Subject: Underwater vehicle for one gas field

We fit out support ships, and need a work-class ROV for an operator whose wellheads lie at up to 2,000 m. It will hold on to a structure, turn valves and change small modules. We expect to order four a year.

It needs a seven-function arm that lifts 122 kg at full stretch, at least 1.7 m from its base, and a five-function grabber that lifts 180 kg at 1.1 m or more. It must hold position in a two-knot current from any side. The pilot's camera must turn 80° to either side.

The launch cage is 3.3 m long, 2.0 m wide and 2.0 m high inside, with the arms stowed and the tether fitted. The vehicle may weigh 2,900 kg in air. It will nudge the cage at 0.3 m/s, and something soft should touch first all round. If power or signals fail, it must stop driving, keep hold of its load and, without a skid, float up.

Our tool skids hang below on four 43 mm posts with 16 mm cross pins, 1,260 mm apart across the vehicle and 880 mm along it. A loaded skid weighs 200 kg in air and 175 kg in water, and we'd like the vehicle to carry that without sinking.

The ship's winch and 35 mm steel-armoured tether stay. The tether carries fibres, an earth and two three-phase 3,000 V circuits, one for 15 A and one for 4 A. It lifts the vehicle, and can lead 50° ahead or astern.

We aim at €2.5 million each, and will pay no more than €20,000 for tooling. We assume you have what such builders have: machining, fabrication, electrical and test shops, and suppliers of castings, forgings, mouldings, extrusions, gears, composites, rubber, coatings, boards and hydraulics.

---

**What 15 A can push**

The larger circuit gives √3 × 3,000 V × 15 A = 78 kVA, and that settles the drive. A two-knot current on the beam meets about 4.2 m²: ½ × 1,025 × 1.2 × 4.2 × 1.03² = 2.7 kN, plus the tether's drag. I want at least twice that.

Hydraulic thrusters would share a pump with the arms. But four propellers of 12.5 kW need 50 kW at their shafts, and at about 65 % efficiency that is 77 kW from the ship, with nothing left for diving. Electric motors win. An 80 kVA transformer feeds seven inverters at 600 V, and the 4 A circuit runs a 15 kW pump motor for the arms alone.

Each thruster is a permanent-magnet motor of 80 N m at 1,500 rpm (12.6 kW) that drives a 322 mm propeller directly, in a duct of 330 mm bore. I estimate 2.4 kN of thrust, still to be tested. One of two 6206 bearings takes it, for roughly 3,000 h of unbroken full thrust, so bearings are a service item. The motor is full of oil, and a compensator keeps that just above sea pressure. Its walls therefore carry no depth load.

Two thrusters along and two across would give 4.8 kN each way. The same four at 45° give 4 × 2.4 × 0.707 = 6.8 kN ahead or sideways, so I set them at 45°. Two more stand in notches in the flanks, 476 mm ahead of the lift point. Alone they would pitch the vehicle, so a seventh stands near the stern. All seven at full power would need 88 kW; the inverters limit the sum.

**Two arms at two prices**

From its azimuth axis the arm reaches 120 + 880 + 483 + 133 + 375 = 1,991 mm to the grip. The elbow then holds 122 × 9.81 × 0.991 = 1,190 N m, and the wrist's pitch 610 N m, before the links' own weight.

The elbow should fold right back for stowing, which a cylinder can't do without a linkage. I use single-vane actuators at 207 bar. The large one, with a 110 mm bore, a 44 mm hub and a 68 mm chamber, makes 1,790 N m, or about 1,520 after friction. The small one makes 920 N m, or about 780. Azimuth and elbow take the large size, wrist pitch and yaw the small.

The shoulder needs 122 × 9.81 × 1.871 = 2,240 N m plus the arm's weight, too much for the large vane. There a 50 mm cylinder pushes with 40 kN on a 130 mm lever when the arm is level: 5,200 N m. Fully raised the lever is 51 mm and the torque 2,040 N m, while a level forearm asks 1,330 N m plus its weight.

The arm's links and joint housings are titanium grade 2, milled, turned and sawn. They can't rust, and away from their holes the vane housings see only about 90 MPa of hoop stress. Titanium throughout would spoil the price, so the grabber's base, booms and wrist housing are anodised aluminium 6061-T6. It has bought cylinders for yaw, shoulder and a 305 mm extension, and no position sensors, because the pilot only has to take hold with it. It reaches 105 + 522 + 305 + 359 = 1,291 mm.

Both wrists roll on a hydraulic motor of 170 N m and two taper roller bearings. On the arm, oil and wires cross pitch and yaw through hollow shafts and drilled lanes, so no hose at the wrist can snag.

**Hanging from one pin**

The transformer and the other heavy units sit low, on a 12 mm deck. Slinging the vehicle from its top frame would send all their weight round through the corner posts. Instead two cheek plates and a box column run straight from the lift pin down to a 120 × 120 × 10 beam under the deck. The lift is (2,900 + 200) × 9.81 = 30.4 kN; I use 30.5. If that beam carried everything alone across its 1,350 mm span, it would see 30,500 × 1,350 / 4 / 149,000 = 69 MPa.

Six holes for the lift pin trim the hang. The lamp bar's spine stops 360 mm ahead of the middle hole and the foam is slotted aft, so the tether can lean 60°.

The frame is 5052-H32 plate, laser-cut and bent, welded to sawn 6061-T6 box. At four a year no piece of it deserves a die. The tooling limit leaves room for one wax die, and I spend it on the propeller: 28 identical castings a year, with blades that would be slow to mill.

A 0.3 m/s nudge carries ½ × 2,900 × 0.3² = 130 J. The fenders are hollow rubber D sections that can close 13 mm over their clamping strips, for about 10 kN on average. The water that moves with the vehicle adds to that energy, so the travel must be tested. Their screw heads lie 17 mm below the crown, so rubber still stands 4 mm proud.

**Floating at 200 bar**

About 1.8 m³ of syntactic foam at 0.385 g/cm³ lifts 1.8 × (1,025 − 385) = 1,150 kg net. That grade is rated for 2,000 m. Moulded blocks would need tooling, so these are routed, in tiers clamped by M20 rods. The lower tiers are diamonds whose faces follow the thruster jets. The nose has a bay for the pilot's camera, which sweeps a radius of 183 mm when fully tilted and clears the foam by 8 mm.

The inverters and the controller need dry air, so they get two aluminium pods. At 20 MPa the larger tube, 300 mm outside with 25 mm walls at its seats, sees 131 MPa against a yield of 276. The termination box, transformer, pump motor and valve packs are oil-filled and compensated instead.

One cable runs from the drive pod to each thruster, with a wet-mate connector at both ends; all but the shortest are tied to round rails. If telemetry stops, the controller drops the 24 V that arms the inverters and valves: the propellers stop and lock valves hold the arms.

**Building and mending it**

The frame is welded, proof-loaded and painted first. Deck units are bolted down, then the pods, which are wired on their chassis, closed and vacuum-tested. The lower foam goes in from the sides and ends. Thrusters are built on the bench and bolted up; the level ones hang on 280 mm bolts, reached from above through 26 mm ways in the foam. Top foam, fenders, lamps, arms and hoses follow, then bleeding and a tank trim.

**Against the email**

- Cage: met in 3,300 × 2,000 × 2,000 mm, at about 2,910 × 1,766 mm with arms stowed, and about 1,800 mm high over the loop of the tether's tail.
- Mass: estimated at 2,540 kg, to be weighed.
- Floating up: estimated at 20 kg of spare lift with empty jaws, to be trimmed in a tank. Missed while the arms hold a load that weighs more than that in water. Foam for both loads, if they are steel, would leave the empty vehicle about 260 kg light, and its thrusters would have to hold it down all the time; may the ship's winch raise it instead?
- Skid posts: met, with 44 mm bores at 1,260 × 880 mm and 16.5 mm cross holes. With 1 mm of play, the sockets must be welded in a jig.
- Carrying the skid: missed. Taking off 100 kg of trim lead frees 91 kg in water, so with the spare lift it carries about 111 kg of the 175, less what the stronger lifting parts below add in water. The skid needs foam of its own for at least 64 kg; may we fit it?
- Tether: 15 A circuit met, as the inverters limit the sum. The 4 A one isn't shown: it gives 20.8 kVA, and a 15 kW motor of typically 0.88 efficiency and 0.85 power factor takes 20.1, so its real and starting currents have to be worked out. Lean met at 60° (50° asked); lifting missed until the parts below can stand a snatch, and then to be tested by the proof load.
- Arm: reach met at 1.99 m (1.7 asked). The 122 kg is to be tested, since the elbow's 1,450 N m rating leaves only 260 for the forearm's and wrist's own weight.
- Grabber: reach met at 1.29 m (1.1 asked). The 180 kg is to be tested. At the bottom of its travel the cylinder gives about 2,250 N m, and the load alone takes 1,930.
- Valves and modules: to be tried. The wrists turn with 170 N m; what do the valves need, and what do the modules weigh?
- Current: to be tested from a corner, where only two thrusters push, with 2 × 2.4 = 4.8 kN. That is less than twice the drag, so the tether's share must first be worked out.
- Camera: turning met, ±90°; a clear view to 80° missed. Past about 60° the foam beside it hides much of a level view. It must hang lower and look out under the foam; how low has to be worked out. The folded elbow and claws stand in that view too, so the pilot must lower the arms to see that far round.
- Soft contact first: met at the sides and stern only when level, since the runners and the posts' feet stand 53 and 58 mm inside a fender 1.2 m higher, and under 3° of tilt brings them on first; missed at the bow, where the stowed wrist stands about 135 mm ahead of the fender. The hand must be stowed plumb, not 23° forward: that draws the grip back 508 × sin 23° = 198 mm. The knuckle then leads the arm, 521 mm ahead of the frame against the fender's 556, or 556 − 13 = 543 once that has closed. But it is a metre lower, and 2° of tilt would use up the 35 mm between them, so the knuckle and the posts' feet need rubber pads, and contact must be tried with the bow tipped up.
- Stopping and holding on when power or signals fail: to be tested.
- Depth: missed until the pods' caps are free of welds, and then to be tested in a pressure chamber. The drive pod's 58 mm cap sees about 115 MPa, and twice that beside its central valve hole. Both pods' trays are welded to their caps, which softens the metal there. They must be screwed into blind holes instead, with bare metal between, because the inverters are earthed through their tray.
- Price and tooling: not costed; quotes must come in before release, also for the moulded fender tips. Sawn and laser-cut frame parts, routed foam, the aluminium grabber and a single wax die serve it.

The large vane shaft's hexagon ends see about 131 MPa of shear if they share the torque evenly. Titanium grade 2 would yield at some 160, so all vane shafts are grade 5, which yields at about three times that.

One more weak spot: the lift figures hold no allowance for snatch in a seaway, which the proof load must cover. A doubled load could put 138 MPa on the lift beam, and welded 6061-T6 yields near 110. Every part from pin to beam must first be sized for the worst snatch with the tether leading 50°, which bends the column too; the added weight comes off the trim lead.

**What keeps it off the hook**

The model that follows doesn't have the stronger lifting parts, the screwed trays, the lower camera, the plumb hand or the rubber pads yet. All five hold up its release.

design.py (build123d, millimetres) builds the pieces and their assembly, and ends with product, the parts list, where each made piece names the folder of its shop programs. Part 1 of 9:

FILE: design.py
"""Work-class ROV with seven electric thrusters, a seven-function arm and a five-function grabber."""
import math
from functools import cache
from types import SimpleNamespace as Sizes

from build123d import *

# x runs to port, y aft from the bow face of the frame, z up from the quay.

# Screws are A4-80, in the arms A4-100, and all but the earth screws are set with threadlocker: pitch, tap drill, clearance hole, head, counterbore, key
SCREWS = {3: (0.5, 2.5, 3.4, 5.5, 6.5, 2.5), 4: (0.7, 3.3, 4.5, 7, 8.2, 3), 5: (0.8, 4.2, 5.5, 8.5, 9.5, 4), 6: (1, 5, 6.6, 10, 11, 5),
          8: (1.25, 6.8, 9, 13, 15, 6), 10: (1.5, 8.5, 11, 16, 18, 8), 12: (1.75, 10.2, 13.5, 18, 20.5, 10), 20: (2.5, 17.5, 22, 30, 33, 17)}
NUTS = {12: (18, 12), 16: (24, 16), 20: (30, 20), 24: (36, 24)}  # across flats, height
SLEEVE = Sizes(bore=8.4, d=10.9, long=15, flange=(17, 2))  # keeps an M8 screw from crushing plastic
PORT = Sizes(d=9.7, pitch=0.907, core=8.8, depth=8, way=5.5, banjo=14)  # G 1/8 oil port
# Bulkhead connectors and penetrators, each with its moulded cable end: thread, body, cable end, length
SIGNAL_PLUG, MOTOR_PLUG, FEED_GLAND, TAIL_GLAND, FEEDER_GLAND = (16, 19, 13, 52), (20, 26, 20, 52), (25, 32, 24, 56), (32, 41, 30, 64), (36, 46, 36, 72)
GLAND_PITCH, GLAND_STEM = 1.5, 14
VENT_VALVE = (16, 22, 18, 20)  # thread, across flats, cap, height
SPRING_WASHER = (6.1, 11.8, 1.6)  # DIN 127 M6, pressed flat

# Frame. Box sections are width, height, wall
HALF_BEAM, LENGTH = 825, 2160
RUNNER = Sizes(width=80, thick=35, start=70, nose=18, middle=790, screws=(260, 670, 1080, 1490, 1900))
POST = Sizes(width=185, depth=160, chamfer=110, wall=8, bend=12, top=1200, socket_z=1124, socket_d=56, socket_long=44, recess=(44, 22),
             doubler=(78, 3))
SILL, BOW_SILL, CROSS, LIFT_BEAM = (150, 150, 8), (100, 80, 6), (80, 120, 6), (120, 120, 10)
PLATE, THICK_PLATE = 12, 20
DECK_Z = RUNNER.thick + SILL[1]
DECK_HALF = HALF_BEAM - SILL[0]
OPENING = HALF_BEAM - POST.width
CRANK = Sizes(knee=330, rise=73)  # the bow sill steps up over the tool slot
CROSS_Y, LIFT_Y, DECK_SEAM = (370, 1400, 1860), 960, 1160
DECK_FRONT = CROSS_Y[0] - CROSS[0] / 2
BOW_TRAY_HALF, GUSSET_R = 250, 55
FLOOD_D, VENT_D, VENT_IN = 22, 14, 20  # every hollow member floods low and vents at its top
SLOT_BAR = Sizes(section=(40, 20), length=800, z=55)
PAD = Sizes(inner=350, top=RUNNER.thick + BOW_SILL[1], bolts=[(x, y) for x in (425, 535) for y in (165, 295)])
SKID_SOCKET = Sizes(d=60, wall=8, places=[(x, y) for x in (-630, 630) for y in (620, 1500)])
COLUMN = Sizes(section=(120, 80, 8), top=1340)
LIFT = Sizes(half=170, low=1230, high=1560, pin=36, pin_z=1430, trim=60, row=75, socket_d=90, socket_wide=79.4, swing=60, lap=(530, 600))
SPINE, LAMP_BAR, PEDESTAL = (80, 60, 8), (60, 60, 5), (120, 80, 5)
LAMP_BAR_Z = 1530
BOW_BEAM = Sizes(section=(60, 60, 5), half=700, y=35)  # from post to post on the top plate
RIB = Sizes(side=48, stern=54, flat=60, waist=84, root=120, gusset=(80, 46))  # behind the upright thrusters' brackets
PEDESTAL_RIB, RIB_OFFSET = (16, 60), 43  # on the top plate, over the outer long wall of each level thruster's pedestal
STAY = Sizes(bow_x=330, heel_z=1290, crown_y=-240, nose_y=-423, nose=(30, 60), knee_x=480, window=[(-250, 1355), (20, 1320), (-250, 1495)])

# Buoyancy: bottom and top of each tier
WHITE_TIER, KEEL_TIER, BLUE_TIER, END_TIER = (770, 925), (925, 1055), (1055, POST.top), (1040, POST.top)
FENDER_TIER, TOP_TIER = (POST.top + PLATE, 1300), (1300, 1572)
NOSE = Sizes(y=-300, half=710, shoulder=-110, chin=-50, bay=190, bay_corner=110)
NOTCH = Sizes(x=545, y=484, r=216, lip=680, flare=880, blend=80)
STERN_WELL_Y, STERN_SLOPE_Y, STERN_SLOPE, CHIN_SLOPE = 1620, 1668, 20, 18
DIAMOND = Sizes(tip=(55, 130), fore=900, aft=1265, cove=100, rebate=(184, 64))
LIFT_WELL, CABLE_WAY = (125, 690, 1150), (110, 720, 1030)  # half width, from y, to y
PIN_WELL, TETHER_SLOT = (240, 865, 1085), (42, 1320)  # room to draw the lift pin from any trim hole, and for the tether to lean aft
STAY_SLOT = Sizes(open_to=-40, deep=130)
FLUTE = Sizes(wide=130, floor=50, deep=36, blend=25)  # in the end block, behind the probe
FOAM_GAP, FOAM_CORNER, FOAM_EDGE, PANEL_T = 2, 14, 10, 4
KEY_WAY_D = 26  # down to each of a level thruster's bolts
TIE = Sizes(d=20, hole=22, washer=(70, 5), recess=80, top=1490, bottom=WHITE_TIER[0] + 35,
            bow=(290, 85), long=[(180, 400), (560, 1080), (300, 1300)], stern=(390, 1760))

# Fenders: a rubber D section on a flat rail; the paths are those of the port side
DEE, RAIL = Sizes(high=84, deep=46, wall=14, tip=135, plug=25), (12, 80)
STRIP = Sizes(size=(144, 50), thick=5, slots=(40, 60))  # inside the D, under the screws' heads
FENDER_Z, BOW_FENDER_Z, TOP_FENDER_Z, FENDER_PITCH = 1242, 1350, 1540, 200
BOW_PATH = [(310, NOSE.y, BOW_FENDER_Z), (NOSE.half, NOSE.y, BOW_FENDER_Z), (HALF_BEAM, NOSE.shoulder, FENDER_Z), (HALF_BEAM, NOTCH.y - NOTCH.r, FENDER_Z)]
AFT_PATH = [(x, y, FENDER_Z) for x, y in [(NOTCH.lip, NOTCH.y + NOTCH.r), (HALF_BEAM, NOTCH.flare), (HALF_BEAM, LENGTH - POST.chamfer),
                                          (HALF_BEAM - POST.chamfer, LENGTH), (POST.chamfer - HALF_BEAM, LENGTH), (-HALF_BEAM, LENGTH - POST.chamfer)]]
BROW = Sizes(y=-498, half=590, end=(695, -325))
TOP_PATH = [(x, y, TOP_FENDER_Z) for x, y in [(-BROW.end[0], BROW.end[1]), (-BROW.half, BROW.y), (BROW.half, BROW.y), BROW.end]]
FENDER_RUNS = {"Bow": (BOW_PATH, 0), "Knee": (BOW_PATH, 1), "Cheek": (BOW_PATH, 2), "Flare": (AFT_PATH, 0), "Side": (AFT_PATH, 1),
               "Quarter": (AFT_PATH, 2), "Stern": (AFT_PATH, 3), "Brow": (TOP_PATH, 1), "Temple": (TOP_PATH, 2)}

# Thruster: z runs from the motor's back to the propeller
MOTOR = Sizes(d=220, bore=160, cap=20, spigot=15, end=270, nose=365, flat=102, circle=190, foot_z=150, foot=(24, 42), gland=-58, stack=(80, 230), rotor=100,
              ledge=3, seam=70, dowels=(-20, 20), end_float=0.4)
SHAFT = Sizes(journal=30, body=38, collar=44, seat=25, thread=20, front=316, hub=(385, 445), end=477)
CIRCLIP = Sizes(thick=1.75, groove=(36, 1.85), back=4.2, lug=5.8, hole=2.5, gap=5)  # DIN 471, 38 x 1.75
HUB_WASHER, NUT_WASHER = (25, 44, 4), (21, 40, 8)  # ISO 7089 M24; DIN 7349 M20
SHAFT_BEARING, SHAFT_SEAL = (30, 62, 16), (30, 47, 7)  # 6206; DIN 3760
ROTOR_KEY, PROPELLER_KEY = (10, 8, 80, 5), (8, 7, 45, 4)  # DIN 6885: width, height, length, depth in the shaft
DUCT = Sizes(d=370, bore=330, start=365, end=485, flat=183, screws=[(y, z) for y in (-16, 16) for z in (392, 434)], dowels=(386, 416))
STRUT = Sizes(thick=60, start=215, end=446, heel=150, back=205, taper=400, tip=191, screws=[(y, z) for y in (-18, 18) for z in (229, 254)], dowels=(223, 259),
              seats=(15, 13.5), dowel=(8, 20))
PROPELLER = Sizes(d=322, hub=76, pitch=300, blades=4, land=2.5, root=3, rows=[(30, 30, 22), (65, 68, 14), (110, 104, 8), (165, 124, 4)])  # radius, width, camber
THRUSTER_Z, BOW_THRUSTER, STERN_THRUSTER, VECTOR_ANGLE, VERTICAL_X, VERTICAL_LEAN = 845, (321, 81), (284, 2086), 45, 616, 15

# Seven-function arm: each link's x runs along it, z along its joint
ARM_AT, SHOULDER, AZIMUTH_Z = (-447, 36), (120, 345), 214
UPPER_ARM, FOREARM, KNUCKLE = 880, 483, 133
SHOULDER_POSE, ELBOW_POSE, PITCH_POSE, ROLL_POSE = 68, -154, 19, -45
ELBOW_MIDDLE = -23
# Vane actuators: 207 bar makes 1790 and 920 N m, of which seals and bushes take 15 %
LARGE = Sizes(d=140, bore=110, chamber=68, spigot=11, flange=10, hub=44, journal=40, bush=12, sea_seal=47, resolver=(56, 80), hexagon=34, screw=6, circle=125,
              dowel=10, dam=(43, 10.5), ports=28, way=24)
SMALL = Sizes(d=114, bore=90, chamber=54, spigot=11, flange=10, hub=39, journal=35, bush=12, sea_seal=42, resolver=(51, 74), hexagon=30, screw=5, circle=101,
              dowel=8, dam=(36, 8.5), ports=23, way=24)
EAR_T, EAR_GAP, DAM_ANGLES, RESOLVER_T, TANG, LEAD_SLOT = 12, 1, (15, 26), 5, 113, (6, 4)
GLAND = Sizes(long=3.25, facing=0.5, cord=2.4)  # a shaft seal fills 84.7 % of it
SEA_SEAL_T, DRIVE_PIN = 4, (3, 6)  # the pin is on a resolver's rotor
ARM_DOWEL = (12, 24)  # in the riser's joint, the turret and the forearm
LEAD_IN = Sizes(angle=20, bore=2.5, socket=1.5, journal=1)  # the tapers that seals are pushed past, and their lengths
OIL_PLUGS = {4: 4, 5: 5.5, 8: 8.5}  # ball expanders, each set on the step of a reamed seat: diameter, length
SWIVEL = Sizes(head=32, high=17, stem=16, ports=10, rows=(6, 11, 14))  # rows: bus, pressure and return, drain
TRANSFER = Sizes(d=12, bore=5, spigot=10, long=10, cord=1.5, play=0.2, z=8)
VANE = Sizes(thick=12, root=8.5, seal=4, groove=(6, 3.3), screws=18)  # 207 bar lifts a large cap with 171 kN
UPPER = Sizes(root=60, head=70, back=(715, 150), throat=(720, 15), belly=(480, -84), rod_pin=(470, -50), web=620, web_screws=(20, 165, 310, 455, 600),
              webs=[((72, 62), 7.2), ((80, 6), 1.5)], way=(665, 80), way_long=36)
TURRET = Sizes(heel=76, toe=120, outer=53.9, cheek=20, boss=42, lug=30, crank=130, crank_angle=-75, screws=(84, 112))
# The azimuth housing's tang points aft; its neck lets the turret swing 120 degrees each way
RISER = Sizes(neck=(84, 36), start=95, block=110, end=187, half=48, port_z=20, bolts=[(x, y) for x in (124, 150, 176) for y in (-32, 32)],
              dowels=[(106, -33), (106, 33)])
ARM_FOOT = Sizes(thick=25, nose=(-30, 45), half=85, end=255, floor=11.8, seat=12, block=(200, 52), bolts=[(x, y) for x in (100, 165, 230) for y in (-67, 67)])
INSERT = Sizes(bore=12, d=16, pitch=1.5, long=22)  # set in jointing compound, so that the sea reaches no thread in the aluminium
PIVOT_BUSH = Sizes(bore=30, d=34, long=16, flange=42, thick=2)
SHOULDER_CAP = Sizes(d=72, high=22, bore=44, deep=17, circle=58)
TUBE = Sizes(section=(110, 110, 5), start=73, end=FOREARM - 61, screws=(85, 103), window=(320, 150, 66), hatch=(180, 92, 3), way=(176, 190),
             wire_way=(372, 20))
COVER = Sizes(wide=84, foot=(160, 222), plate=7, strip=44, channel=34, high=22, screws=[(x, y) for x in (172, 210) for y in (-31, 31)])
WRIST_EAR = Sizes(r=36, long=98, end=97, heel=34, slot=(29, 61, 14, 5), screws=[(x, y) for x in (77, 90) for y in (-11, 11)], dowels=[(83.5, -23), (83.5, 23)])
# Oil and wires cross the wrist's pitch and yaw inside: by a swivel in the hollow shaft, a port block, and a row of drilled lanes in one ear
LANES = Sizes(count=8, pitch=7, row=67, oil=(4, 3.5), wire=(4.8, 4.5), overrun=3, yaw=32, roll=(1, 6), drain=2, jaw=(3, 4), wires=5)
LANE_RING = Sizes(cord=1, seat=6, deep=0.75)
WRIST_SWIVEL = Sizes(stem=14, back=20, face=32, flange=8, thick=12, half=26, screws=30.5, holds=[(14, -20), (14, 20)], hoses=8, hose_head=(36, 58))
PORT_BLOCK = Sizes(end=80, screws=[(75, -22), (75, 22)])
FEED_BLOCK = Sizes(leg=(58, 73), screws=43.5, flange_screws=42, flange=47, seat=24)
PITCH_COVER = Sizes(start=222, half=45, wall=3, bay=(238, 400), seat=7, screws=[(x, y) for x in (230, 411) for y in (-37, 37)])
VALVE_BOX = Sizes(start=25, size=(170, 84, 96), screws=[(x, z) for x in (16, 204) for z in (-24, 24)], way=110)
MANIFOLD = Sizes(x=295, size=(110, 84, 58), well=19, screws=[(x, y) for x in (-48, -26) for y in (-26, 26)], boss=(17, 6),
                 outlets=[(26 * (k % 2) - 4, 11 * k - 33) for k in range(7)])

# Wrists
WRIST = Sizes(long=128, motor=(74, 48), tail=58, bearing=(50, 72, 15), sea_seal=(55, 72, 7), floor=139, nose=178, coupling=(57, 8), hexagon=17, circle=34,
              dowels=[(0, -18), (0, 18)], seals=(77, 89, 101), cap_seal=(3.75, 3.2), feeds=(83, 95), feed=(2, 4), drain=53, flat=5, gland=7, rod_seal=4,
              slot=20, drilling=4, shim=1, plug_sunk=1.5, bands=(22, 112))  # bearings 32910, back to back; cap seals to ISO 7425
FACE_SEAL = Sizes(cord=1.78, deep=1.35, wide=2.5, port=9.8, case=78)  # AS568-010 and -041
FINE = Sizes(d=104, circle=88, screw=5, base=36, nose=86, bore=44, jaw_screws=[(x, y) for x in (-18, 18) for y in (-31, 31)], plate=12,
             gap=27, cheek=26, pivot=(31, 33), lever=17, swing=58, pin=6, rod=16, seal=22, thread=12, spool=(40, 15.6), flanges=(4, 8), shoe=14, shoe_pin=24)
STRONG = Sizes(d=130, circle=112, screw=6, base=25, nose=140, bore=66, jaw_screws=[(x, y) for x in (-46, 46) for y in (-22, 22)], plate=18,
               gap=66, cheek=50, pivot=(43, 46), lever=26, swing=41, pin=16, rod=20, seal=25, thread=16, spool=(48, 21), flanges=(7, 9), shoe=20, shoe_pin=40)
SHOE = Sizes(long=11, pin=8, eye=7, fork=10.5, play=0.2)  # a full grip puts 110 MPa on its face, and up to 140 on its pin
LINK = Sizes(long=55, wide=14, thick=26, shut=-8, idler=(16, -6), finger=44, point=28, tip=86)
CLAW = Sizes(tine=15, spacer=17, hub=22, outer=[(16, 8), (32, 135), (-92, 280)], inner=[(-98, 268), (6, 135), (-12, 16)])

# Five-function grabber
GRABBER_AT, GRABBER_SHOULDER, BOOM_POSE, GRABBER_ROLL_POSE, EXTENSION = (480, -100), (105, 350), 79, 45, 305
HORN = Sizes(r=36, low=226, high=300, chin=115, long=190)
FOOT = Sizes(x=(-410, -100), y=(-75, 150))
YOKE = Sizes(heel=48, toe=88, outer=59.9, cheek=24, boss=38, lug=28, crank=95, crank_angle=-70, tiller=95, tiller_angle=78, anchor=(-330, 110))
BOOM = Sizes(inner=62, root=45, outline=[(0, -45), (325, -104, 40), (465, -62, 12), (465, 92, 12), (120, 110, 40), (-22, 39)], rod_pin=(335, -74),
             ram=((80, 52), (480, 52)), web=((135, 102), -3), web_long=320, web_screws=(20, 160, 300), clamps=[(50, z) for z in (-38, 0, 38)], tie=(448, -57),
             wrist=522, tube=(50, 70, 8), corner=3, tail=18)
# At full reach 137 of the tube stays in the guides, on two faces 18 wide: 13 MPa on the liners under 180 kg
GUIDE = Sizes(x=(220, 460), half=46, lip=(35, 14), step=22, liner=5, play=0.15, peg=(25, 6), screws=[(x, y) for x in (235, 305, 375, 445) for y in (-38, 38)])
SHOULDER_RAM = Sizes(bore=50, d=62, rod=30, closed=362, stroke=234, pin=20, eye=48, wide=(66, 110))
BOOM_RAM = Sizes(bore=45, d=54, rod=25, closed=266, stroke=158, pin=20, eye=42, wide=(70, 122))
YAW_RAM = Sizes(bore=45, d=54, rod=25, closed=266, stroke=158, pin=20, eye=42, wide=(56, 76))
EXTENSION_RAM = Sizes(bore=32, d=42, rod=20, closed=400, stroke=EXTENSION, pin=16, eye=30, wide=(122, 30))

# Cameras, lamps and sensors
LAMP = Sizes(size=(140, 84, 68), neck=10, screws=(-30, 30), x=(-495, -165, 165, 495), low=(-430, NOSE.y - RAIL[0] / 2, BOW_FENDER_Z - RAIL[1] / 2))
FLOOD_LAMP = Sizes(d=56, long=230, cap=30, axis=(-34, -34))
PAN_TILT = Sizes(d=64, case=70, axis=115, wide=96, disc=44, outer=54, yoke=3, drop=45, screws=44, upper=(0, -205), lower=(0, 170))
CAMERA = Sizes(d=84, long=230, axis=47, screws=(-12, 12))
SONAR_Y, PROBE_AT, ALTIMETER_AT, GAUGE_AT = -310, (-150, -28), (10, 50), (-270, 340, 418)
FILTERS, PANEL_Y, PANEL_LEDGE = [(265, 522), (325, 386)], 340, 450
BOW_BOX = Sizes(y=90, size=(72, 180, 120), screws=(-104, 104))
CABLE_RAIL = Sizes(d=16, z=722, long=1100, y=880, across=(660, 1400), brow=-370)
TWIN_CLAMP = Sizes(size=(30, 36, 26), pitch=20, hose=6)  # DIN 3015, twin series

# Deck machinery: middle, then half spacing of its four M10 bolts
TRANSFORMER = Sizes(at=[(-440, 1735)], feet=(170, 245), size=(400, 440, 340))
POWER_UNIT = Sizes(at=[(590, 1590)], feet=(62, 130), d=260, long=480, axis=(30, 185))
VALVE_PACK = Sizes(at=[(440, 900), (-140, 600)], feet=(70, 168), size=(200, 300, 340))
RESERVOIR = Sizes(at=[(225, 1240), (-75, 1240)], feet=(112, 100), d=260, high=440)
COMPENSATOR = Sizes(at=[(570, 475), (150, 600), (130, 1880)], feet=(80, 40), d=220, long=300, axis=120)
LEAD = Sizes(size=(300, 150, 50), screws=(-110, 110), at=[(x, y) for x in (-400, 400) for y in (660, 820)])
ANODE = Sizes(size=(150, 60, 30), screws=(-40, 40), at=[(x, y) for x in (-560, 560) for y in (480, 1100, 1290, 1940)])
FOOT_T = 10
LOG_AT = (300, 1560)
DECK_WINDOWS = [(-370, 470, 200, 80), (0, STERN_WELL_Y, 340, 340), (-440, 1660, 240, 240), (-400, 1260, 120, 140), (170, 800, 130, 150), (-130, 230, 70, 120)]
DRIVE_POD = Sizes(d=300, bore=250, long=600, cap=36, spigot=22, circle=276, screw=8, at=(-420, 860, 372), saddles=(960, 1360), foot=(-170, 170),
                  sockets=[(88 * math.cos(math.radians(a)), 88 * math.sin(math.radians(a))) for a in (-22, *range(15, 212, 28))],
                  plugs=[FEEDER_GLAND, *[MOTOR_PLUG] * 7, SIGNAL_PLUG], tray=(200, 480, -56))
CONTROL_POD = Sizes(d=140, bore=110, long=580, cap=22, spigot=18, circle=126, screw=5, at=(680, 1320, 672), saddles=(860, 1130), foot=(-100, -30),
                    sockets=[*((25 * k - 37.5, -10) for k in range(4)), (12.5, 34), (-12.5, 34), (25, 12), (-25, 12)], plugs=[SIGNAL_PLUG] * 8,
                    tray=(84, 520, -22))  # all its connectors are in the chassis' cap, so it is wired before the tube goes on
JUNCTION = Sizes(size=(410, 196, 92), wall=20, back=12, at=(680, 885, 338), lug=222, window=12, rim=4, gasket=2,
                 screws=[(x, y) for x in (-195, -65, 65, 195) for y in (-88, 88)] + [(-195, 0), (195, 0)],
                 sockets=[(-1, 35), (1, 45), (1, -5), (1, -52)], plugs=[TAIL_GLAND, FEED_GLAND, FEED_GLAND, SIGNAL_PLUG], floor=18, socket_z=52)
TERMINALS = Sizes(base=(160, 152, 6), block=(90, 17, 50), pitch=19, first=66, ways=7, screws=[(-70, 0), (70, 0)])
GUARD = Sizes(d=16, wall=2, x=790, y=(432, 620), top=403, bend=48)
MAIN_BOARD = Sizes(size=(150, 76), holes=[(x, y) for x in (-70, 70) for y in (-33, 33)], z=190, lift=8)
ARM_BOARD = Sizes(size=(100, 60), holes=[(x, y) for x in (-45, 45) for y in (-22, 22)], lift=6)
BOARD_T = 1.6

# Materials and finishes
ALLOY, STEEL = "aluminium 6061-T6", "stainless steel 316"
SHEET = "aluminium 5052-H32"
TITANIUM = "titanium grade 2"
SHAFT_TITANIUM = "titanium grade 5"
PIN_STEEL = "stainless steel 420"
BRONZE = "phosphor bronze"
FOAM = "foam"  # rigid syntactic foam of 0.385 g/cm3 for 2000 m, with a primed glass skin
WHITE, YELLOW, DARK, DECK, BLUE, BRIGHT = "#ececee paint", "#e6c00c paint", "#202226 paint", "#55595e paint", "#1b2266 plastic", "stainless steel"
FENDER, MOTOR_GREY, POD_GREY, ARM_GREY, GRABBER_GREY = "#34363e plastic", "#46474c anodised", "#3c3d3f anodised", "#625f56 titanium", "#4d4d4b anodised"
BLACK_ANODISED, COVER_GREY = "#202226 anodised", "#625f56 anodised"

X, Y, Z = Vector(1, 0, 0), Vector(0, 1, 0), Vector(0, 0, 1)
ORIGIN, CUT = [(0, 0, 0)], Mode.SUBTRACT


# Features that many pieces share

def polar(radius, angle, centre=(0, 0)):
    return centre[0] + radius * math.cos(math.radians(angle)), centre[1] + radius * math.sin(math.radians(angle))


def circle_of(d, count, z, first=None):
    return [(*polar(d / 2, (180 / count if first is None else first) + 360 * k / count), z) for k in range(count)]


def level(points, z):
    return [(x, y, z) for x, y in points]


def at(points, way, frames=(Location(),)):
    """Places at points whose z runs that way, in each of the frames."""
    return [frame * Plane(point, z_dir=way).location for frame in frames for point in points]


def outline(points):
    """A polygon; a third number rounds that corner, or chamfers it if negative."""
    if sum(a[0] * b[1] - a[1] * b[0] for a, b in zip(points, [*points[1:], points[0]])) < 0:
        points = points[::-1]
    with BuildSketch() as sketch:
        Polygon(*(p[:2] for p in points), align=None)
        for x, y, size in (p for p in points if len(p) == 3):
            corner = sketch.vertices().sort_by_distance((x, y, 0))[0]
            fillet(corner, size) if size > 0 else chamfer(corner, -size)
    return sketch.sketch


def oblong(width, height, radius, centre=(0, 0), angle=0):
    with BuildSketch() as sketch:
        with Locations(centre):
            RectangleRounded(width, height, radius, rotation=angle) if radius else Rectangle(width, height, rotation=angle)
    return sketch.sketch


def disc(d):
    with BuildSketch() as sketch:
        Circle(d / 2)
    return sketch.sketch


def lever(a, radius_a, b, radius_b):
    """Two circles and the tangents between them."""
    heading = math.degrees(math.atan2(b[1] - a[1], b[0] - a[0]))
    spread = math.degrees(math.acos((radius_a - radius_b) / math.dist(a, b)))
    with BuildSketch() as sketch:
        with BuildLine():
            tail = ThreePointArc(*(polar(radius_a, heading + turn, a) for turn in (spread, 180, -spread)))
            head = ThreePointArc(*(polar(radius_b, heading + turn, b) for turn in (-spread, 0, spread)))
            Line(tail @ 1, head @ 0)
            Line(head @ 1, tail @ 0)
        make_face()
    return sketch.sketch


def hexagon(across, angle=0):
    return outline([polar(across / math.sqrt(3), angle + 60 * k) for k in range(6)])


def pad(sketch, start, end, plane=Plane.XY, mode=Mode.ADD):
    extrude(plane.offset(min(start, end)) * sketch, amount=abs(end - start), dir=plane.z_dir, mode=mode)


def turn(points, mode=Mode.ADD):
    revolve(Plane.XZ * outline(points), Axis.Z, mode=mode)


def rods(points, way, d, length, mode=Mode.ADD):
    with Locations(*at(points, way)):
        Cylinder(d / 2, length, align=(Align.CENTER, Align.CENTER, Align.MIN), mode=mode)


def holes(points, way, d, depth):
    rods(points, way, d, depth, CUT)


def drillings(points, way, d, depth):
    """Holes with the point of a 140 degree drill."""
    holes(points, way, d, depth)
    with Locations(*at([Vector(point) + way * depth for point in points], way)):
        Cone(d / 2, 0, d / 2 * math.tan(math.radians(20)), align=(Align.CENTER, Align.CENTER, Align.MIN), mode=CUT)


def tapped(points, way, d, depth):
    holes(points, way, d, depth)
    holes(points, way, SCREWS[d][1], depth + 2.5 * SCREWS[d][0])


def sunk(points, way, d, seat, depth):
    holes(points, way, SCREWS[d][4], seat)
    holes(points, way, SCREWS[d][2], depth)


def ports(points, way, depth):
    holes(points, way, PORT.d, PORT.depth)
    holes(points, way, PORT.core, PORT.depth + 3)
    holes(points, way, PORT.way, depth)


def bleed_hole(point, way, depth):
    holes([point], way, 8, 12)
    holes([point], way, SCREWS[8][1], depth)


def lead_in(points, way, d, long):
    with Locations(*at(points, way)):
        Cone(d / 2 + lead_rise(long), d / 2, long, align=(Align.CENTER, Align.CENTER, Align.MIN), mode=CUT)


def lead_rise(long):
    return long * math.tan(math.radians(LEAD_IN.angle))


def plug_seats(points, way, d, sunk_by=0):
    holes(points, way, d, OIL_PLUGS[d] + sunk_by)


def groove(d, z, cord):
    """An O-ring's groove in a shaft or spigot: a fifth of squeeze."""
    turn([(d / 2 - 0.8 * cord, z - cord * 2 / 3), (d / 2 + 1, z - cord * 2 / 3), (d / 2 + 1, z + cord * 2 / 3), (d / 2 - 0.8 * cord, z + cord * 2 / 3)], CUT)


def box_tube(section, start, end, corner=None):
    width, height, wall = section
    pad(oblong(width, height, corner or wall + 2), start, end, Plane.YZ)
    pad(oblong(width - 2 * wall, height - 2 * wall, 0 if corner else 2), start, end, Plane.YZ, CUT)


def trim(point, keep):
    split(bisect_by=Plane(point, z_dir=keep), keep=Keep.TOP)


def other_hand(part, plane=Plane.YZ):
    with BuildPart() as piece:
        add(mirror(part, about=plane, mode=Mode.PRIVATE))
    return piece.part



POST_HIGH = POST.top - RUNNER.thick
POST_SET_BACK = POST.wall / 2 * math.tan(math.radians(22.5))
POST_SHELL = [(OPENING, POST.wall / 2), (HALF_BEAM - POST.chamfer - POST_SET_BACK, POST.wall / 2),
              (HALF_BEAM - POST.wall / 2, POST.chamfer + POST_SET_BACK), (HALF_BEAM - POST.wall / 2, POST.depth)]
POST_BACK = [(OPENING + POST.wall / 2, POST.wall), (OPENING + POST.wall / 2, POST.depth - POST.wall / 2), (HALF_BEAM - POST.wall, POST.depth - POST.wall / 2)]
POST_VENTS = [(DECK_HALF + SILL[0] / 2, POST.depth, z) for z in (VENT_IN, POST_HIGH - VENT_IN)]  # the lower one drains the side sill
POST_FACE = (HALF_BEAM - POST.chamfer / 2, POST.chamfer / 2)


def folded_section(corners, thickness, radius):
    """The section of a bent strip whose middle runs through the corners."""
    points = [Vector(*c) for c in corners]
    lefts = [Z.cross((b - a).normalized()) for a, b in zip(points, points[1:])]
    sides = []
    for side in (1, -1):
        for point, a, b in list(zip(points, [lefts[0], *lefts], [*lefts, lefts[-1]]))[::side]:
            corner, bend = point + (a + b) * (side * thickness / 2 / (1 + a.dot(b))), a.cross(b).Z * side
            sides.append((corner.X, corner.Y, radius + thickness * (bend < 0))[:3 if abs(bend) > 1e-6 else 2])
    return outline(sides)


@cache
def make_post_shell():
    with BuildPart() as piece:
        pad(folded_section(POST_SHELL, POST.wall, POST.bend), 0, POST_HIGH)
        holes([(*POST_FACE, POST.socket_z - RUNNER.thick)], Y - X, POST.socket_d + 0.4, POST.wall)
    return piece.part


@cache
def make_post_shell_mirrored():
    return other_hand(make_post_shell())


@cache
def make_post_back():
    with BuildPart() as piece:
        pad(folded_section(POST_BACK, POST.wall, POST.bend), 0, POST_HIGH)
        holes(POST_VENTS, -Y, FLOOD_D, POST.wall)
    return piece.part


@cache
def make_lashing_socket():
    radius, (recess, depth) = POST.socket_d / 2, POST.recess
    with BuildPart() as piece:
        turn([(10, -POST.socket_long), (radius, -POST.socket_long, -1), (radius, 0, -1), (recess / 2, 0, -1), (recess / 2, -depth), (10, -depth)])
    return piece.part


@cache
def make_lashing_doubler():
    return ring(POST.socket_d + 0.4, *POST.doubler)


@cache
def make_side_sill():
    half = LENGTH / 2 - POST.depth
    with BuildPart() as piece:
        box_tube(SILL, -half, half)
        holes([(y - LENGTH / 2, DECK_HALF + SILL[0] / 2 - RUNNER.middle, -SILL[1] / 2) for y in RUNNER.screws], Z, 8, SILL[2])
        holes([(x, SILL[0] / 2, -45) for x in (-560, 0, 560)], -Y, FLOOD_D, SILL[2])
        holes([(x * (half - VENT_IN), SILL[0] / 2 - VENT_IN, SILL[1] / 2) for x in (-1, 0, 1)], -Z, VENT_D, SILL[2])
    return piece.part


def cross_member(section, half):
    with BuildPart() as piece:
        box_tube(section, -half, half)
        holes([(x * half, 0, -section[1] / 2) for x in (-0.8, 0.8)], Z, FLOOD_D, section[2])
        holes([(side * (half - VENT_IN), 0, section[1] / 2) for side in (-1, 1)], -Z, VENT_D, section[2])
    return piece.part


@cache
def make_stern_sill():
    return cross_member(SILL, OPENING)


@cache
def make_cross_member():
    return cross_member(CROSS, DECK_HALF)


@cache
def make_lift_beam():
    return cross_member(LIFT_BEAM, DECK_HALF)


CRANK_MITRE = Vector(math.cos(math.radians(22.5)), 0, math.sin(math.radians(22.5)))


@cache
def make_bow_sill_end():
    with BuildPart() as piece:
        box_tube(BOW_SILL, CRANK.knee - OPENING, BOW_SILL[1])
        trim((0, 0, 0), -CRANK_MITRE)
        holes([(-150, 0, -BOW_SILL[1] / 2)], Z, FLOOD_D, BOW_SILL[2])
    return piece.part


@cache
def make_bow_sill_ramp():
    half, mitre = CRANK.rise / math.sqrt(2), Vector(CRANK_MITRE.X, 0, -CRANK_MITRE.Z)
    with BuildPart() as piece:
        box_tube(BOW_SILL, -2 * half, 2 * half)
        trim((-half, 0, 0), mitre)
        trim((half, 0, 0), -mitre)
    return piece.part


@cache
def make_bow_sill_bridge():
    half = CRANK.knee - CRANK.rise
    with BuildPart() as piece:
        box_tube(BOW_SILL, -CRANK.knee, CRANK.knee)
        trim((-half, 0, 0), CRANK_MITRE)
        trim((half, 0, 0), (-CRANK_MITRE.X, 0, CRANK_MITRE.Z))
        holes([(ALTIMETER_AT[0] + x, 0, -BOW_SILL[1] / 2) for x in (-50, 50)], Z, 6, BOW_SILL[2])
        holes([(side * (half - VENT_IN), BOW_SILL[0] / 2 - VENT_IN, BOW_SILL[1] / 2) for side in (-1, 1)], -Z, VENT_D, BOW_SILL[2])
    return piece.part


@cache
def make_slot_bar():
    with BuildPart() as piece:
        Box(SLOT_BAR.length, *SLOT_BAR.section)
    return piece.part


@cache
def make_arm_pad():
    with BuildPart() as piece:
        pad(outline([(PAD.inner, BOW_SILL[0]), (OPENING, BOW_SILL[0]), (OPENING, DECK_FRONT), (PAD.inner, DECK_FRONT)]), -THICK_PLATE / 2, THICK_PLATE / 2)
        holes(level(PAD.bolts + [(y - ARM_AT[0], x + ARM_AT[1]) for x, y in ARM_FOOT.bolts], THICK_PLATE / 2), -Z, 12, THICK_PLATE)  # for either arm
    return piece.part


@cache
def make_sill_gusset():
    land = GUSSET_R + 4
    with BuildPart() as piece:
        pad(outline([(0, 0), (land, 0), (land, 3), (3, 3, GUSSET_R), (3, land), (0, land)]), -POST.wall / 2, POST.wall / 2)
    return piece.part


@cache
def make_skid_socket():
    with BuildPart() as piece:
        turn([(SKID_SOCKET.d / 2 - SKID_SOCKET.wall, 0), (SKID_SOCKET.d / 2, 0), (SKID_SOCKET.d / 2, CROSS[1]),
              (SKID_SOCKET.d / 2 - SKID_SOCKET.wall, CROSS[1])])
        holes([(0, -SKID_SOCKET.d / 2, 40)], Y, 16.5, SKID_SOCKET.d)
    return piece.part


def feet(unit, centre=(0, 0)):
    return [(centre[0] + i * unit.feet[0], centre[1] + j * unit.feet[1]) for i in (-1, 1) for j in (-1, 1)]


DECK_BOLTS = [p for unit in (TRANSFORMER, POWER_UNIT, VALVE_PACK, RESERVOIR, COMPENSATOR) for centre in unit.at for p in feet(unit, centre)]
LEAD_BOLTS, ANODE_BOLTS = ([(x + step, y) for x, y in unit.at for step in unit.screws] for unit in (LEAD, ANODE))
LOG_BOLTS = [polar(105, angle, LOG_AT) for angle in (90, 210, 330)]


def deck(edge, start, end):
    with BuildPart() as piece:
        pad(outline(edge), 0, PLATE)
        for x, y, width, height in DECK_WINDOWS:
            if start < y < end:
                pad(oblong(width, height, 30, (x, y)), 0, PLATE, mode=CUT)
        holes([(x, y, PLATE) for x, y in DECK_BOLTS + LEAD_BOLTS + ANODE_BOLTS + LOG_BOLTS if start < y < end], -Z, 10, PLATE)
        holes([(side * (DECK_HALF - VENT_IN), y, 0) for side in (-1, 1) for y in (*CROSS_Y, LIFT_Y) if start < y < end], Z, VENT_D, PLATE)
        holes([(PAN_TILT.lower[0], PAN_TILT.lower[1] + side * PAN_TILT.screws, PLATE) for side in (-1, 1)], -Z, 6, PLATE)
    return piece.part


def both_sides(points):
    return [*points, *((-p[0], *p[1:]) for p in points[::-1])]


@cache
def make_fore_deck():
    return deck(both_sides([(BOW_TRAY_HALF, BOW_SILL[0]), (BOW_TRAY_HALF, DECK_FRONT, 12), (DECK_HALF, DECK_FRONT), (DECK_HALF, DECK_SEAM)]), 0, DECK_SEAM)


@cache
def make_aft_deck():
    return deck(both_sides([(DECK_HALF, DECK_SEAM), (DECK_HALF, LENGTH - POST.depth)]), DECK_SEAM, LENGTH)


@cache
def make_lift_column():
    with BuildPart() as piece:
        box_tube(COLUMN.section, 0, COLUMN.top - DECK_Z)
        holes([(40, 0, COLUMN.section[1] / 2)], -Z, FLOOD_D, COLUMN.section[2])
    return piece.part


@cache
def make_lift_cheek():
    """Its horn carries the spine, which ends far enough ahead for the tether to swing from every trim hole."""
    neck, horn, under = COLUMN.section[0] / 2 + 10, LIFT.lap[0] - LIFT_Y, LIFT.high - SPINE[1]
    flank = [(neck, LIFT.low, 12), (LIFT.half, COLUMN.top + 30, 30)]
    with BuildPart() as piece:
        pad(outline([*flank, (LIFT.half, LIFT.high, 20), (horn, LIFT.high, 10), (horn, under, 10), (-LIFT.half, under, 30),
                     *((-x, z, r) for x, z, r in flank[::-1])]), 0, THICK_PLATE)
        holes([(LIFT.trim * (k + row / 2), LIFT.pin_z + row * LIFT.row, 0) for k in (-1, 0, 1) for row in (0, 1)], Z, LIFT.pin + 0.4, THICK_PLATE)  # six trim positions
    return piece.part


def foot_bolts(x):
    """The thruster's four M12 foot bolts."""
    return [(x, i * MOTOR.foot[0], MOTOR.foot_z + j * MOTOR.foot[1]) for i in (-1, 1) for j in (-1, 1)]


def foot_dowels(x):
    return [(x, 0, MOTOR.foot_z + z) for z in MOTOR.dowels]


def thruster_place(back, axis, foot):
    return Plane(back, x_dir=foot, z_dir=axis).location


LEANING = [Vector(-side * math.sin(math.radians(VERTICAL_LEAN)), 0, math.cos(math.radians(VERTICAL_LEAN))) for side in (1, -1)]
LEVEL_THRUSTERS = [thruster_place((side * x, y, THRUSTER_Z), (*polar(1, way * (90 - side * VECTOR_ANGLE)), 0), Z)
                   for (x, y), way in ((BOW_THRUSTER, 1), (STERN_THRUSTER, -1)) for side in (1, -1)]
UPRIGHT_THRUSTERS = [thruster_place(Vector(x, y, POST.top + PLATE / 2) - axis * MOTOR.foot_z, axis, -Y)
                     for x, y, axis in ((VERTICAL_X, NOTCH.y, LEANING[0]), (-VERTICAL_X, NOTCH.y, LEANING[1]), (0, STERN_WELL_Y, Z))]
THRUSTERS = LEVEL_THRUSTERS + UPRIGHT_THRUSTERS
PEDESTAL_BOLTS = at(foot_bolts(POST.top + PLATE - THRUSTER_Z), X, LEVEL_THRUSTERS)
PEDESTAL_AT = [tuple((place * Pos(0, 0, MOTOR.foot_z)).position)[:2] for place in LEVEL_THRUSTERS]
TIE_RODS = [TIE.bow, *TIE.long, TIE.stern]
STERN_TIES = [(x, LENGTH - y) for x, y in both_sides([TIE.bow])]
TONGUE = MOTOR.flat + THICK_PLATE  # from an upright thruster's axis to the plate that carries it
RIB_X, GUSSET_X = (VERTICAL_X + side * round(MOTOR.foot[1] * math.sin(math.radians(VERTICAL_LEAN))) for side in (-1, 1))  # between the bracket's bolts


def top_plate(edge, windows, start, end):
    with BuildPart() as piece:
        pad(outline(both_sides(edge)), 0, PLATE)
        for window in windows:
            pad(window, 0, PLATE, mode=CUT)
        holes([(x, y, 0) for x, y in both_sides(TIE_RODS) if start < y < end], Z, TIE.d + 0.5, PLATE)
        holes([(p.position.X, p.position.Y, 0) for p in PEDESTAL_BOLTS if start < p.position.Y < end], Z, SCREWS[12][2], PLATE)
        holes([(*PROBE_AT, 0)], Z, 12, PLATE)
        holes(level(STERN_TIES, 0), Z, TIE.d, PLATE)
    return piece.part


def make_fore_top_plate():
    fore, aft, inner = NOTCH.y - NOTCH.r, NOTCH.y + NOTCH.r, NOTCH.x - NOTCH.r + 60
    edge = [(220, NOSE.chin), (270, 0), (HALF_BEAM, 0), (HALF_BEAM, fore), (760, fore, 12), (680, NOTCH.y - TONGUE, 12), (inner, NOTCH.y - TONGUE, 40),
            (inner, aft, 120), (NOTCH.lip, aft), (HALF_BEAM, NOTCH.flare), (HALF_BEAM, DECK_SEAM)]
    windows = [oblong(COLUMN.section[1] + 0.1, COLUMN.section[0] + 0.6, 9, (0, LIFT_Y)), oblong(2 * CABLE_WAY[0], 150, 30, (0, CABLE_WAY[1] + 75)),
               oblong(240, 480, 40, (0, 390)), *(oblong(300, 300, 40, (x, 930)) for x in (-330, 330))]
    return top_plate(edge, windows, NOSE.chin, DECK_SEAM)


def make_aft_top_plate():
    edge = [(HALF_BEAM, DECK_SEAM), (HALF_BEAM, LENGTH - POST.chamfer), (HALF_BEAM - POST.chamfer, LENGTH)]
    windows = [oblong(2 * NOTCH.r, TONGUE + NOTCH.r, 100, (0, STERN_WELL_Y + (NOTCH.r - TONGUE) / 2)), *(oblong(260, 600, 40, (x, 1550)) for x in (-600, 600))]
    return top_plate(edge, windows, DECK_SEAM, LENGTH)


@cache
def make_pedestal():
    low, high = MOTOR.flat + PLATE, POST.top - THRUSTER_Z
    with BuildPart() as piece:
        box_tube(PEDESTAL, low, high)
        holes([(x, 0, PEDESTAL[1] / 2) for x in (low + VENT_D, high - VENT_D)], -Z, VENT_D, PEDESTAL[2])
    return piece.part


@cache
def make_pedestal_foot():
    """It takes the motor's dowels, and keeps the four long bolts over their threads"""
    with BuildPart() as piece:
        pad(oblong(PEDESTAL[1], PEDESTAL[0], PEDESTAL[2] + 2, (0, MOTOR.foot_z)), MOTOR.flat, MOTOR.flat + PLATE, Plane.YZ)
        holes(foot_bolts(MOTOR.flat), X, SCREWS[12][2], PLATE)
        holes(foot_dowels(MOTOR.flat), X, 8.3, PLATE)
    return piece.part


@cache
def make_thruster_bracket():
    with BuildPart() as piece:
        pad(oblong(90, 120, 8, (0, MOTOR.foot_z)), MOTOR.flat, TONGUE, Plane.YZ)
        holes(foot_bolts(TONGUE), -X, SCREWS[12][2], THICK_PLATE)
        holes(foot_dowels(MOTOR.flat), X, 8.3, THICK_PLATE)
    return piece.part


def rib(points):
    """Its x runs forward from the back of a thruster's bracket, its y away from the top plate."""
    with BuildPart() as piece:
        pad(outline([(0, 0), *points]), -THICK_PLATE / 2, THICK_PLATE / 2)
    return piece.part


@cache
def make_side_rib():
    long, high = NOTCH.y - TONGUE - BOW_BEAM.y - BOW_BEAM.section[0] / 2, BOW_BEAM.section[1]
    return rib([(0, RIB.side), (RIB.flat, RIB.side, 30), (2 * RIB.flat, high, 30), (long, high), (long, 0)])


@cache
def make_stern_rib():
    long, well = (STERN_WELL_Y - TONGUE - y for y in (LIFT_Y + COLUMN.section[0] / 2, LIFT_WELL[2]))
    return rib([(0, RIB.stern), (RIB.flat, RIB.stern, 30), (well, RIB.waist, 30), (long, RIB.root), (long, 0)])


@cache
def make_bracket_gusset():
    long, high = RIB.gusset
    return rib([(0, high), (10, high), (long, 6), (long, 0)])


@cache
def make_bow_beam():
    with BuildPart() as piece:
        box_tube(BOW_BEAM.section, -BOW_BEAM.half, BOW_BEAM.half)
    return piece.part


BOW_BEAM_TOP = POST.top + PLATE + BOW_BEAM.section[1]
BOW_BEAM_FRONT, BOW_BEAM_BACK = (BOW_BEAM.y + side * BOW_BEAM.section[0] / 2 for side in (-1, 1))
PEDESTAL_RIB_Z = POST.top + PLATE + PEDESTAL_RIB[1] / 2
BOW_RIB_AT, QUARTER_RIB_AT = (Pos(*centre, PEDESTAL_RIB_Z) * Rot(0, 0, way * VECTOR_ANGLE) * Pos(0, -way * RIB_OFFSET)
                              for centre, way in zip(PEDESTAL_AT[::2], (1, -1)))  # to port


def pedestal_rib(place, ends):
    """It lies along the thrust, and is mitred to the members at its ends: a point of each, and the side that the rib is on."""
    with BuildPart() as piece:
        Box(LENGTH, *PEDESTAL_RIB)
        for point, side in ends:
            face = Plane(place.inverse() * Plane(point, z_dir=side).location)
            trim(face.origin, face.z_dir)
    return piece.part


@cache
def make_bow_rib():
    return pedestal_rib(BOW_RIB_AT, [((0, BOW_BEAM_BACK), Y), ((RIB_X - THICK_PLATE / 2, 0), -X)])


@cache
def make_quarter_rib():
    return pedestal_rib(QUARTER_RIB_AT, [((0, LENGTH), -Y), ((HALF_BEAM, 0), -X)])


@cache
def make_spine_prop():
    """Carries a blow on the brow from the spine's flank down to the bow beam"""
    with BuildPart() as piece:
        pad(oblong(BOW_BEAM.section[0], PLATE, 0), 0, LAMP_BAR_Z + SPINE[1] / 2 - 10 - BOW_BEAM_TOP, Plane.YZ)
    return piece.part


SPINE_START = BROW.y + LAMP_BAR[0]
BROW_STAY_X, BOW_RAIL_Z = RIB_X + THICK_PLATE, [BOW_FENDER_Z + side * RAIL[1] / 2 for side in (-1, 1)]


@cache
def make_brow_stay():
    """Carries a blow on the brow's corner, or on the bow rail, down to the post"""
    low, (tip, root) = POST.top + PLATE, STAY.nose
    with BuildPart() as piece:
        pad(outline([(STAY.nose_y, TOP_FENDER_Z), (STAY.crown_y, TOP_FENDER_Z, 40), (POST.depth, STAY.heel_z, 20), (POST.depth, low), (BOW_BEAM_BACK, low),
                     (BOW_BEAM_BACK, BOW_BEAM_TOP, 6.5), (BOW_BEAM_FRONT, BOW_BEAM_TOP), (NOSE.y, BOW_RAIL_Z[0]), (NOSE.y, TOP_FENDER_Z - root, 20),
                     (STAY.nose_y, TOP_FENDER_Z - tip)]), -THICK_PLATE / 2, THICK_PLATE / 2)
        pad(outline([(y, z, 20) for y, z in STAY.window]), -THICK_PLATE / 2, THICK_PLATE / 2, mode=CUT)
    return piece.part


@cache
def make_brow_knee():
    """Ties the lamp bar's end and the temple rail to the stay"""
    back = NOSE.y - 2 * FOAM_GAP
    with BuildPart() as piece:
        pad(outline([(STAY.knee_x, SPINE_START), (BROW.half, SPINE_START), (BROW.half, BROW.y), BROW.end, (BROW_STAY_X + THICK_PLATE, back),
                     (BROW_STAY_X - THICK_PLATE, back)]), -PLATE / 2, PLATE / 2)
    return piece.part


@cache
def make_bow_stay():
    """Backs the bow rail's inner end from the bow beam"""
    low = POST.top + 2 * PLATE
    with BuildPart() as piece:
        pad(outline([*((NOSE.y, z) for z in BOW_RAIL_Z), (BOW_BEAM_BACK, BOW_RAIL_Z[0], 10), (BOW_BEAM_BACK, BOW_BEAM_TOP), (BOW_BEAM_FRONT, BOW_BEAM_TOP, 6.5),
                     (BOW_BEAM_FRONT, low), (NOSE.chin, low, 40)]), -THICK_PLATE / 2, THICK_PLATE / 2)
    return piece.part


@cache
def make_spine():
    with BuildPart() as piece:
        box_tube(SPINE, SPINE_START, LIFT.lap[1])
        holes([(SONAR_Y + step, 0, SPINE[1] / 2) for step in (-56, 56)], -Z, 6, SPINE[2])
        holes([(PAN_TILT.upper[1] + side * PAN_TILT.screws, 0, -SPINE[1] / 2) for side in (-1, 1)], Z, 6, SPINE[2])
        holes([(BOW_BOX.y + step, 0, -SPINE[1] / 2) for step in BOW_BOX.screws], Z, 6, SPINE[2])
    return piece.part


@cache
def make_cable_rail():
    with BuildPart() as piece:
        Cylinder(CABLE_RAIL.d / 2, CABLE_RAIL.long)
    return piece.part


@cache
def make_lamp_bar():
    with BuildPart() as piece:
        box_tube(LAMP_BAR, -BROW.half, BROW.half)
        holes([(x + step, 8, -LAMP_BAR[1] / 2) for x in LAMP.x for step in LAMP.screws], Z, SCREWS[6][2], LAMP_BAR[1])
    return piece.part


@cache
def make_runner():
    half, edge = LENGTH / 2 - RUNNER.start, RUNNER.width / 2
    with BuildPart() as piece:
        pad(outline([(x, y, -RUNNER.nose) for x, y in ((-half, -edge), (half, -edge), (half, edge), (-half, edge))]), 0, RUNNER.thick)
        sunk([(y - LENGTH / 2, 0, 0) for y in RUNNER.screws], Z, 10, RUNNER.thick - SLEEVE.long, RUNNER.thick)
    return piece.part


# Fenders and their rails

STRIP_FACE = -RAIL[0] - DEE.wall - STRIP.thick


def fender_run(name):
    """A straight run's place, its length."""
    path, k = FENDER_RUNS[name]
    points = [Vector(p) for p in path]
    ways = [Vector((b - a).X, (b - a).Y).normalized() for a, b in zip(points, points[1:])]
    along = points[k + 1] - points[k]
    frame = Plane(points[k], x_dir=along, z_dir=along.cross(Z.cross(along)))
    mitres = [frame.to_local_coords(points[k] + ways[k] + ways[min(max(j, 0), len(ways) - 1)]) for j in (k - 1, k + 1)]
    count = max(2, round(along.length / FENDER_PITCH))
    pitch = min(FENDER_PITCH, round(along.length / 2, -1))
    return Sizes(place=frame.location, long=along.length, mitres=mitres, screws=[along.length / 2 + pitch * (j - (count - 1) / 2) for j in range(count)])


def dee(inset):
    back, half, crown = -RAIL[0] - inset, DEE.high / 2 - inset, inset - RAIL[0] - DEE.deep
    return outline([(back, -half), (back, half), (crown, half, DEE.deep - 14 - inset), (crown, -half, DEE.deep - 14 - inset)])


def dee_section():
    with BuildSketch() as sketch:
        add(dee(0))
        add(dee(DEE.wall), mode=CUT)
    return sketch.sketch


def rail(name):
    run = fender_run(name)
    with BuildPart() as piece:
        pad(oblong(*RAIL, 0, (-RAIL[0] / 2, 0)), -DEE.high, run.long + DEE.high, Plane.YZ)
        trim((0, 0, 0), run.mitres[0])
        trim((run.long, 0, 0), -run.mitres[1])
        holes([(x, -RAIL[0], 0) for x in run.screws], Y, 10, RAIL[0])
        if name == "Bow":
            tapped([(x - LAMP.low[0] - BOW_PATH[0][0], -RAIL[0] / 2, RAIL[1] / 2) for x in LAMP.screws], -Z, 6, 14)
    return piece.part


def fender(name):
    run = fender_run(name)
    with BuildPart() as piece:
        pad(dee_section(), -DEE.high, run.long + DEE.high, Plane.YZ)
        trim((0, 0, 0), run.mitres[0])
        trim((run.long, 0, 0), -run.mitres[1])
        sunk([(x, -RAIL[0] - DEE.deep, 0) for x in run.screws], Y, 10, DEE.deep / 2, DEE.deep)
    return piece.part

@cache
def make_fender_strip():
    """Clamps the back of the D: one under each screw, or one whose slots take both screws of a short run."""
    (near, far), hole = STRIP.slots, SCREWS[10][2]
    with BuildPart() as piece:
        pad(oblong(*STRIP.size, 8), 0, STRIP.thick)
        holes(ORIGIN, Z, hole, STRIP.thick)
        for side in (-1, 1):
            pad(lever((side * near, 0), hole / 2, (side * far, 0), hole / 2), 0, STRIP.thick, mode=CUT)
    return piece.part


@cache
def make_bow_rail():
    return rail("Bow")


@cache
def make_bow_fender():
    return fender("Bow")
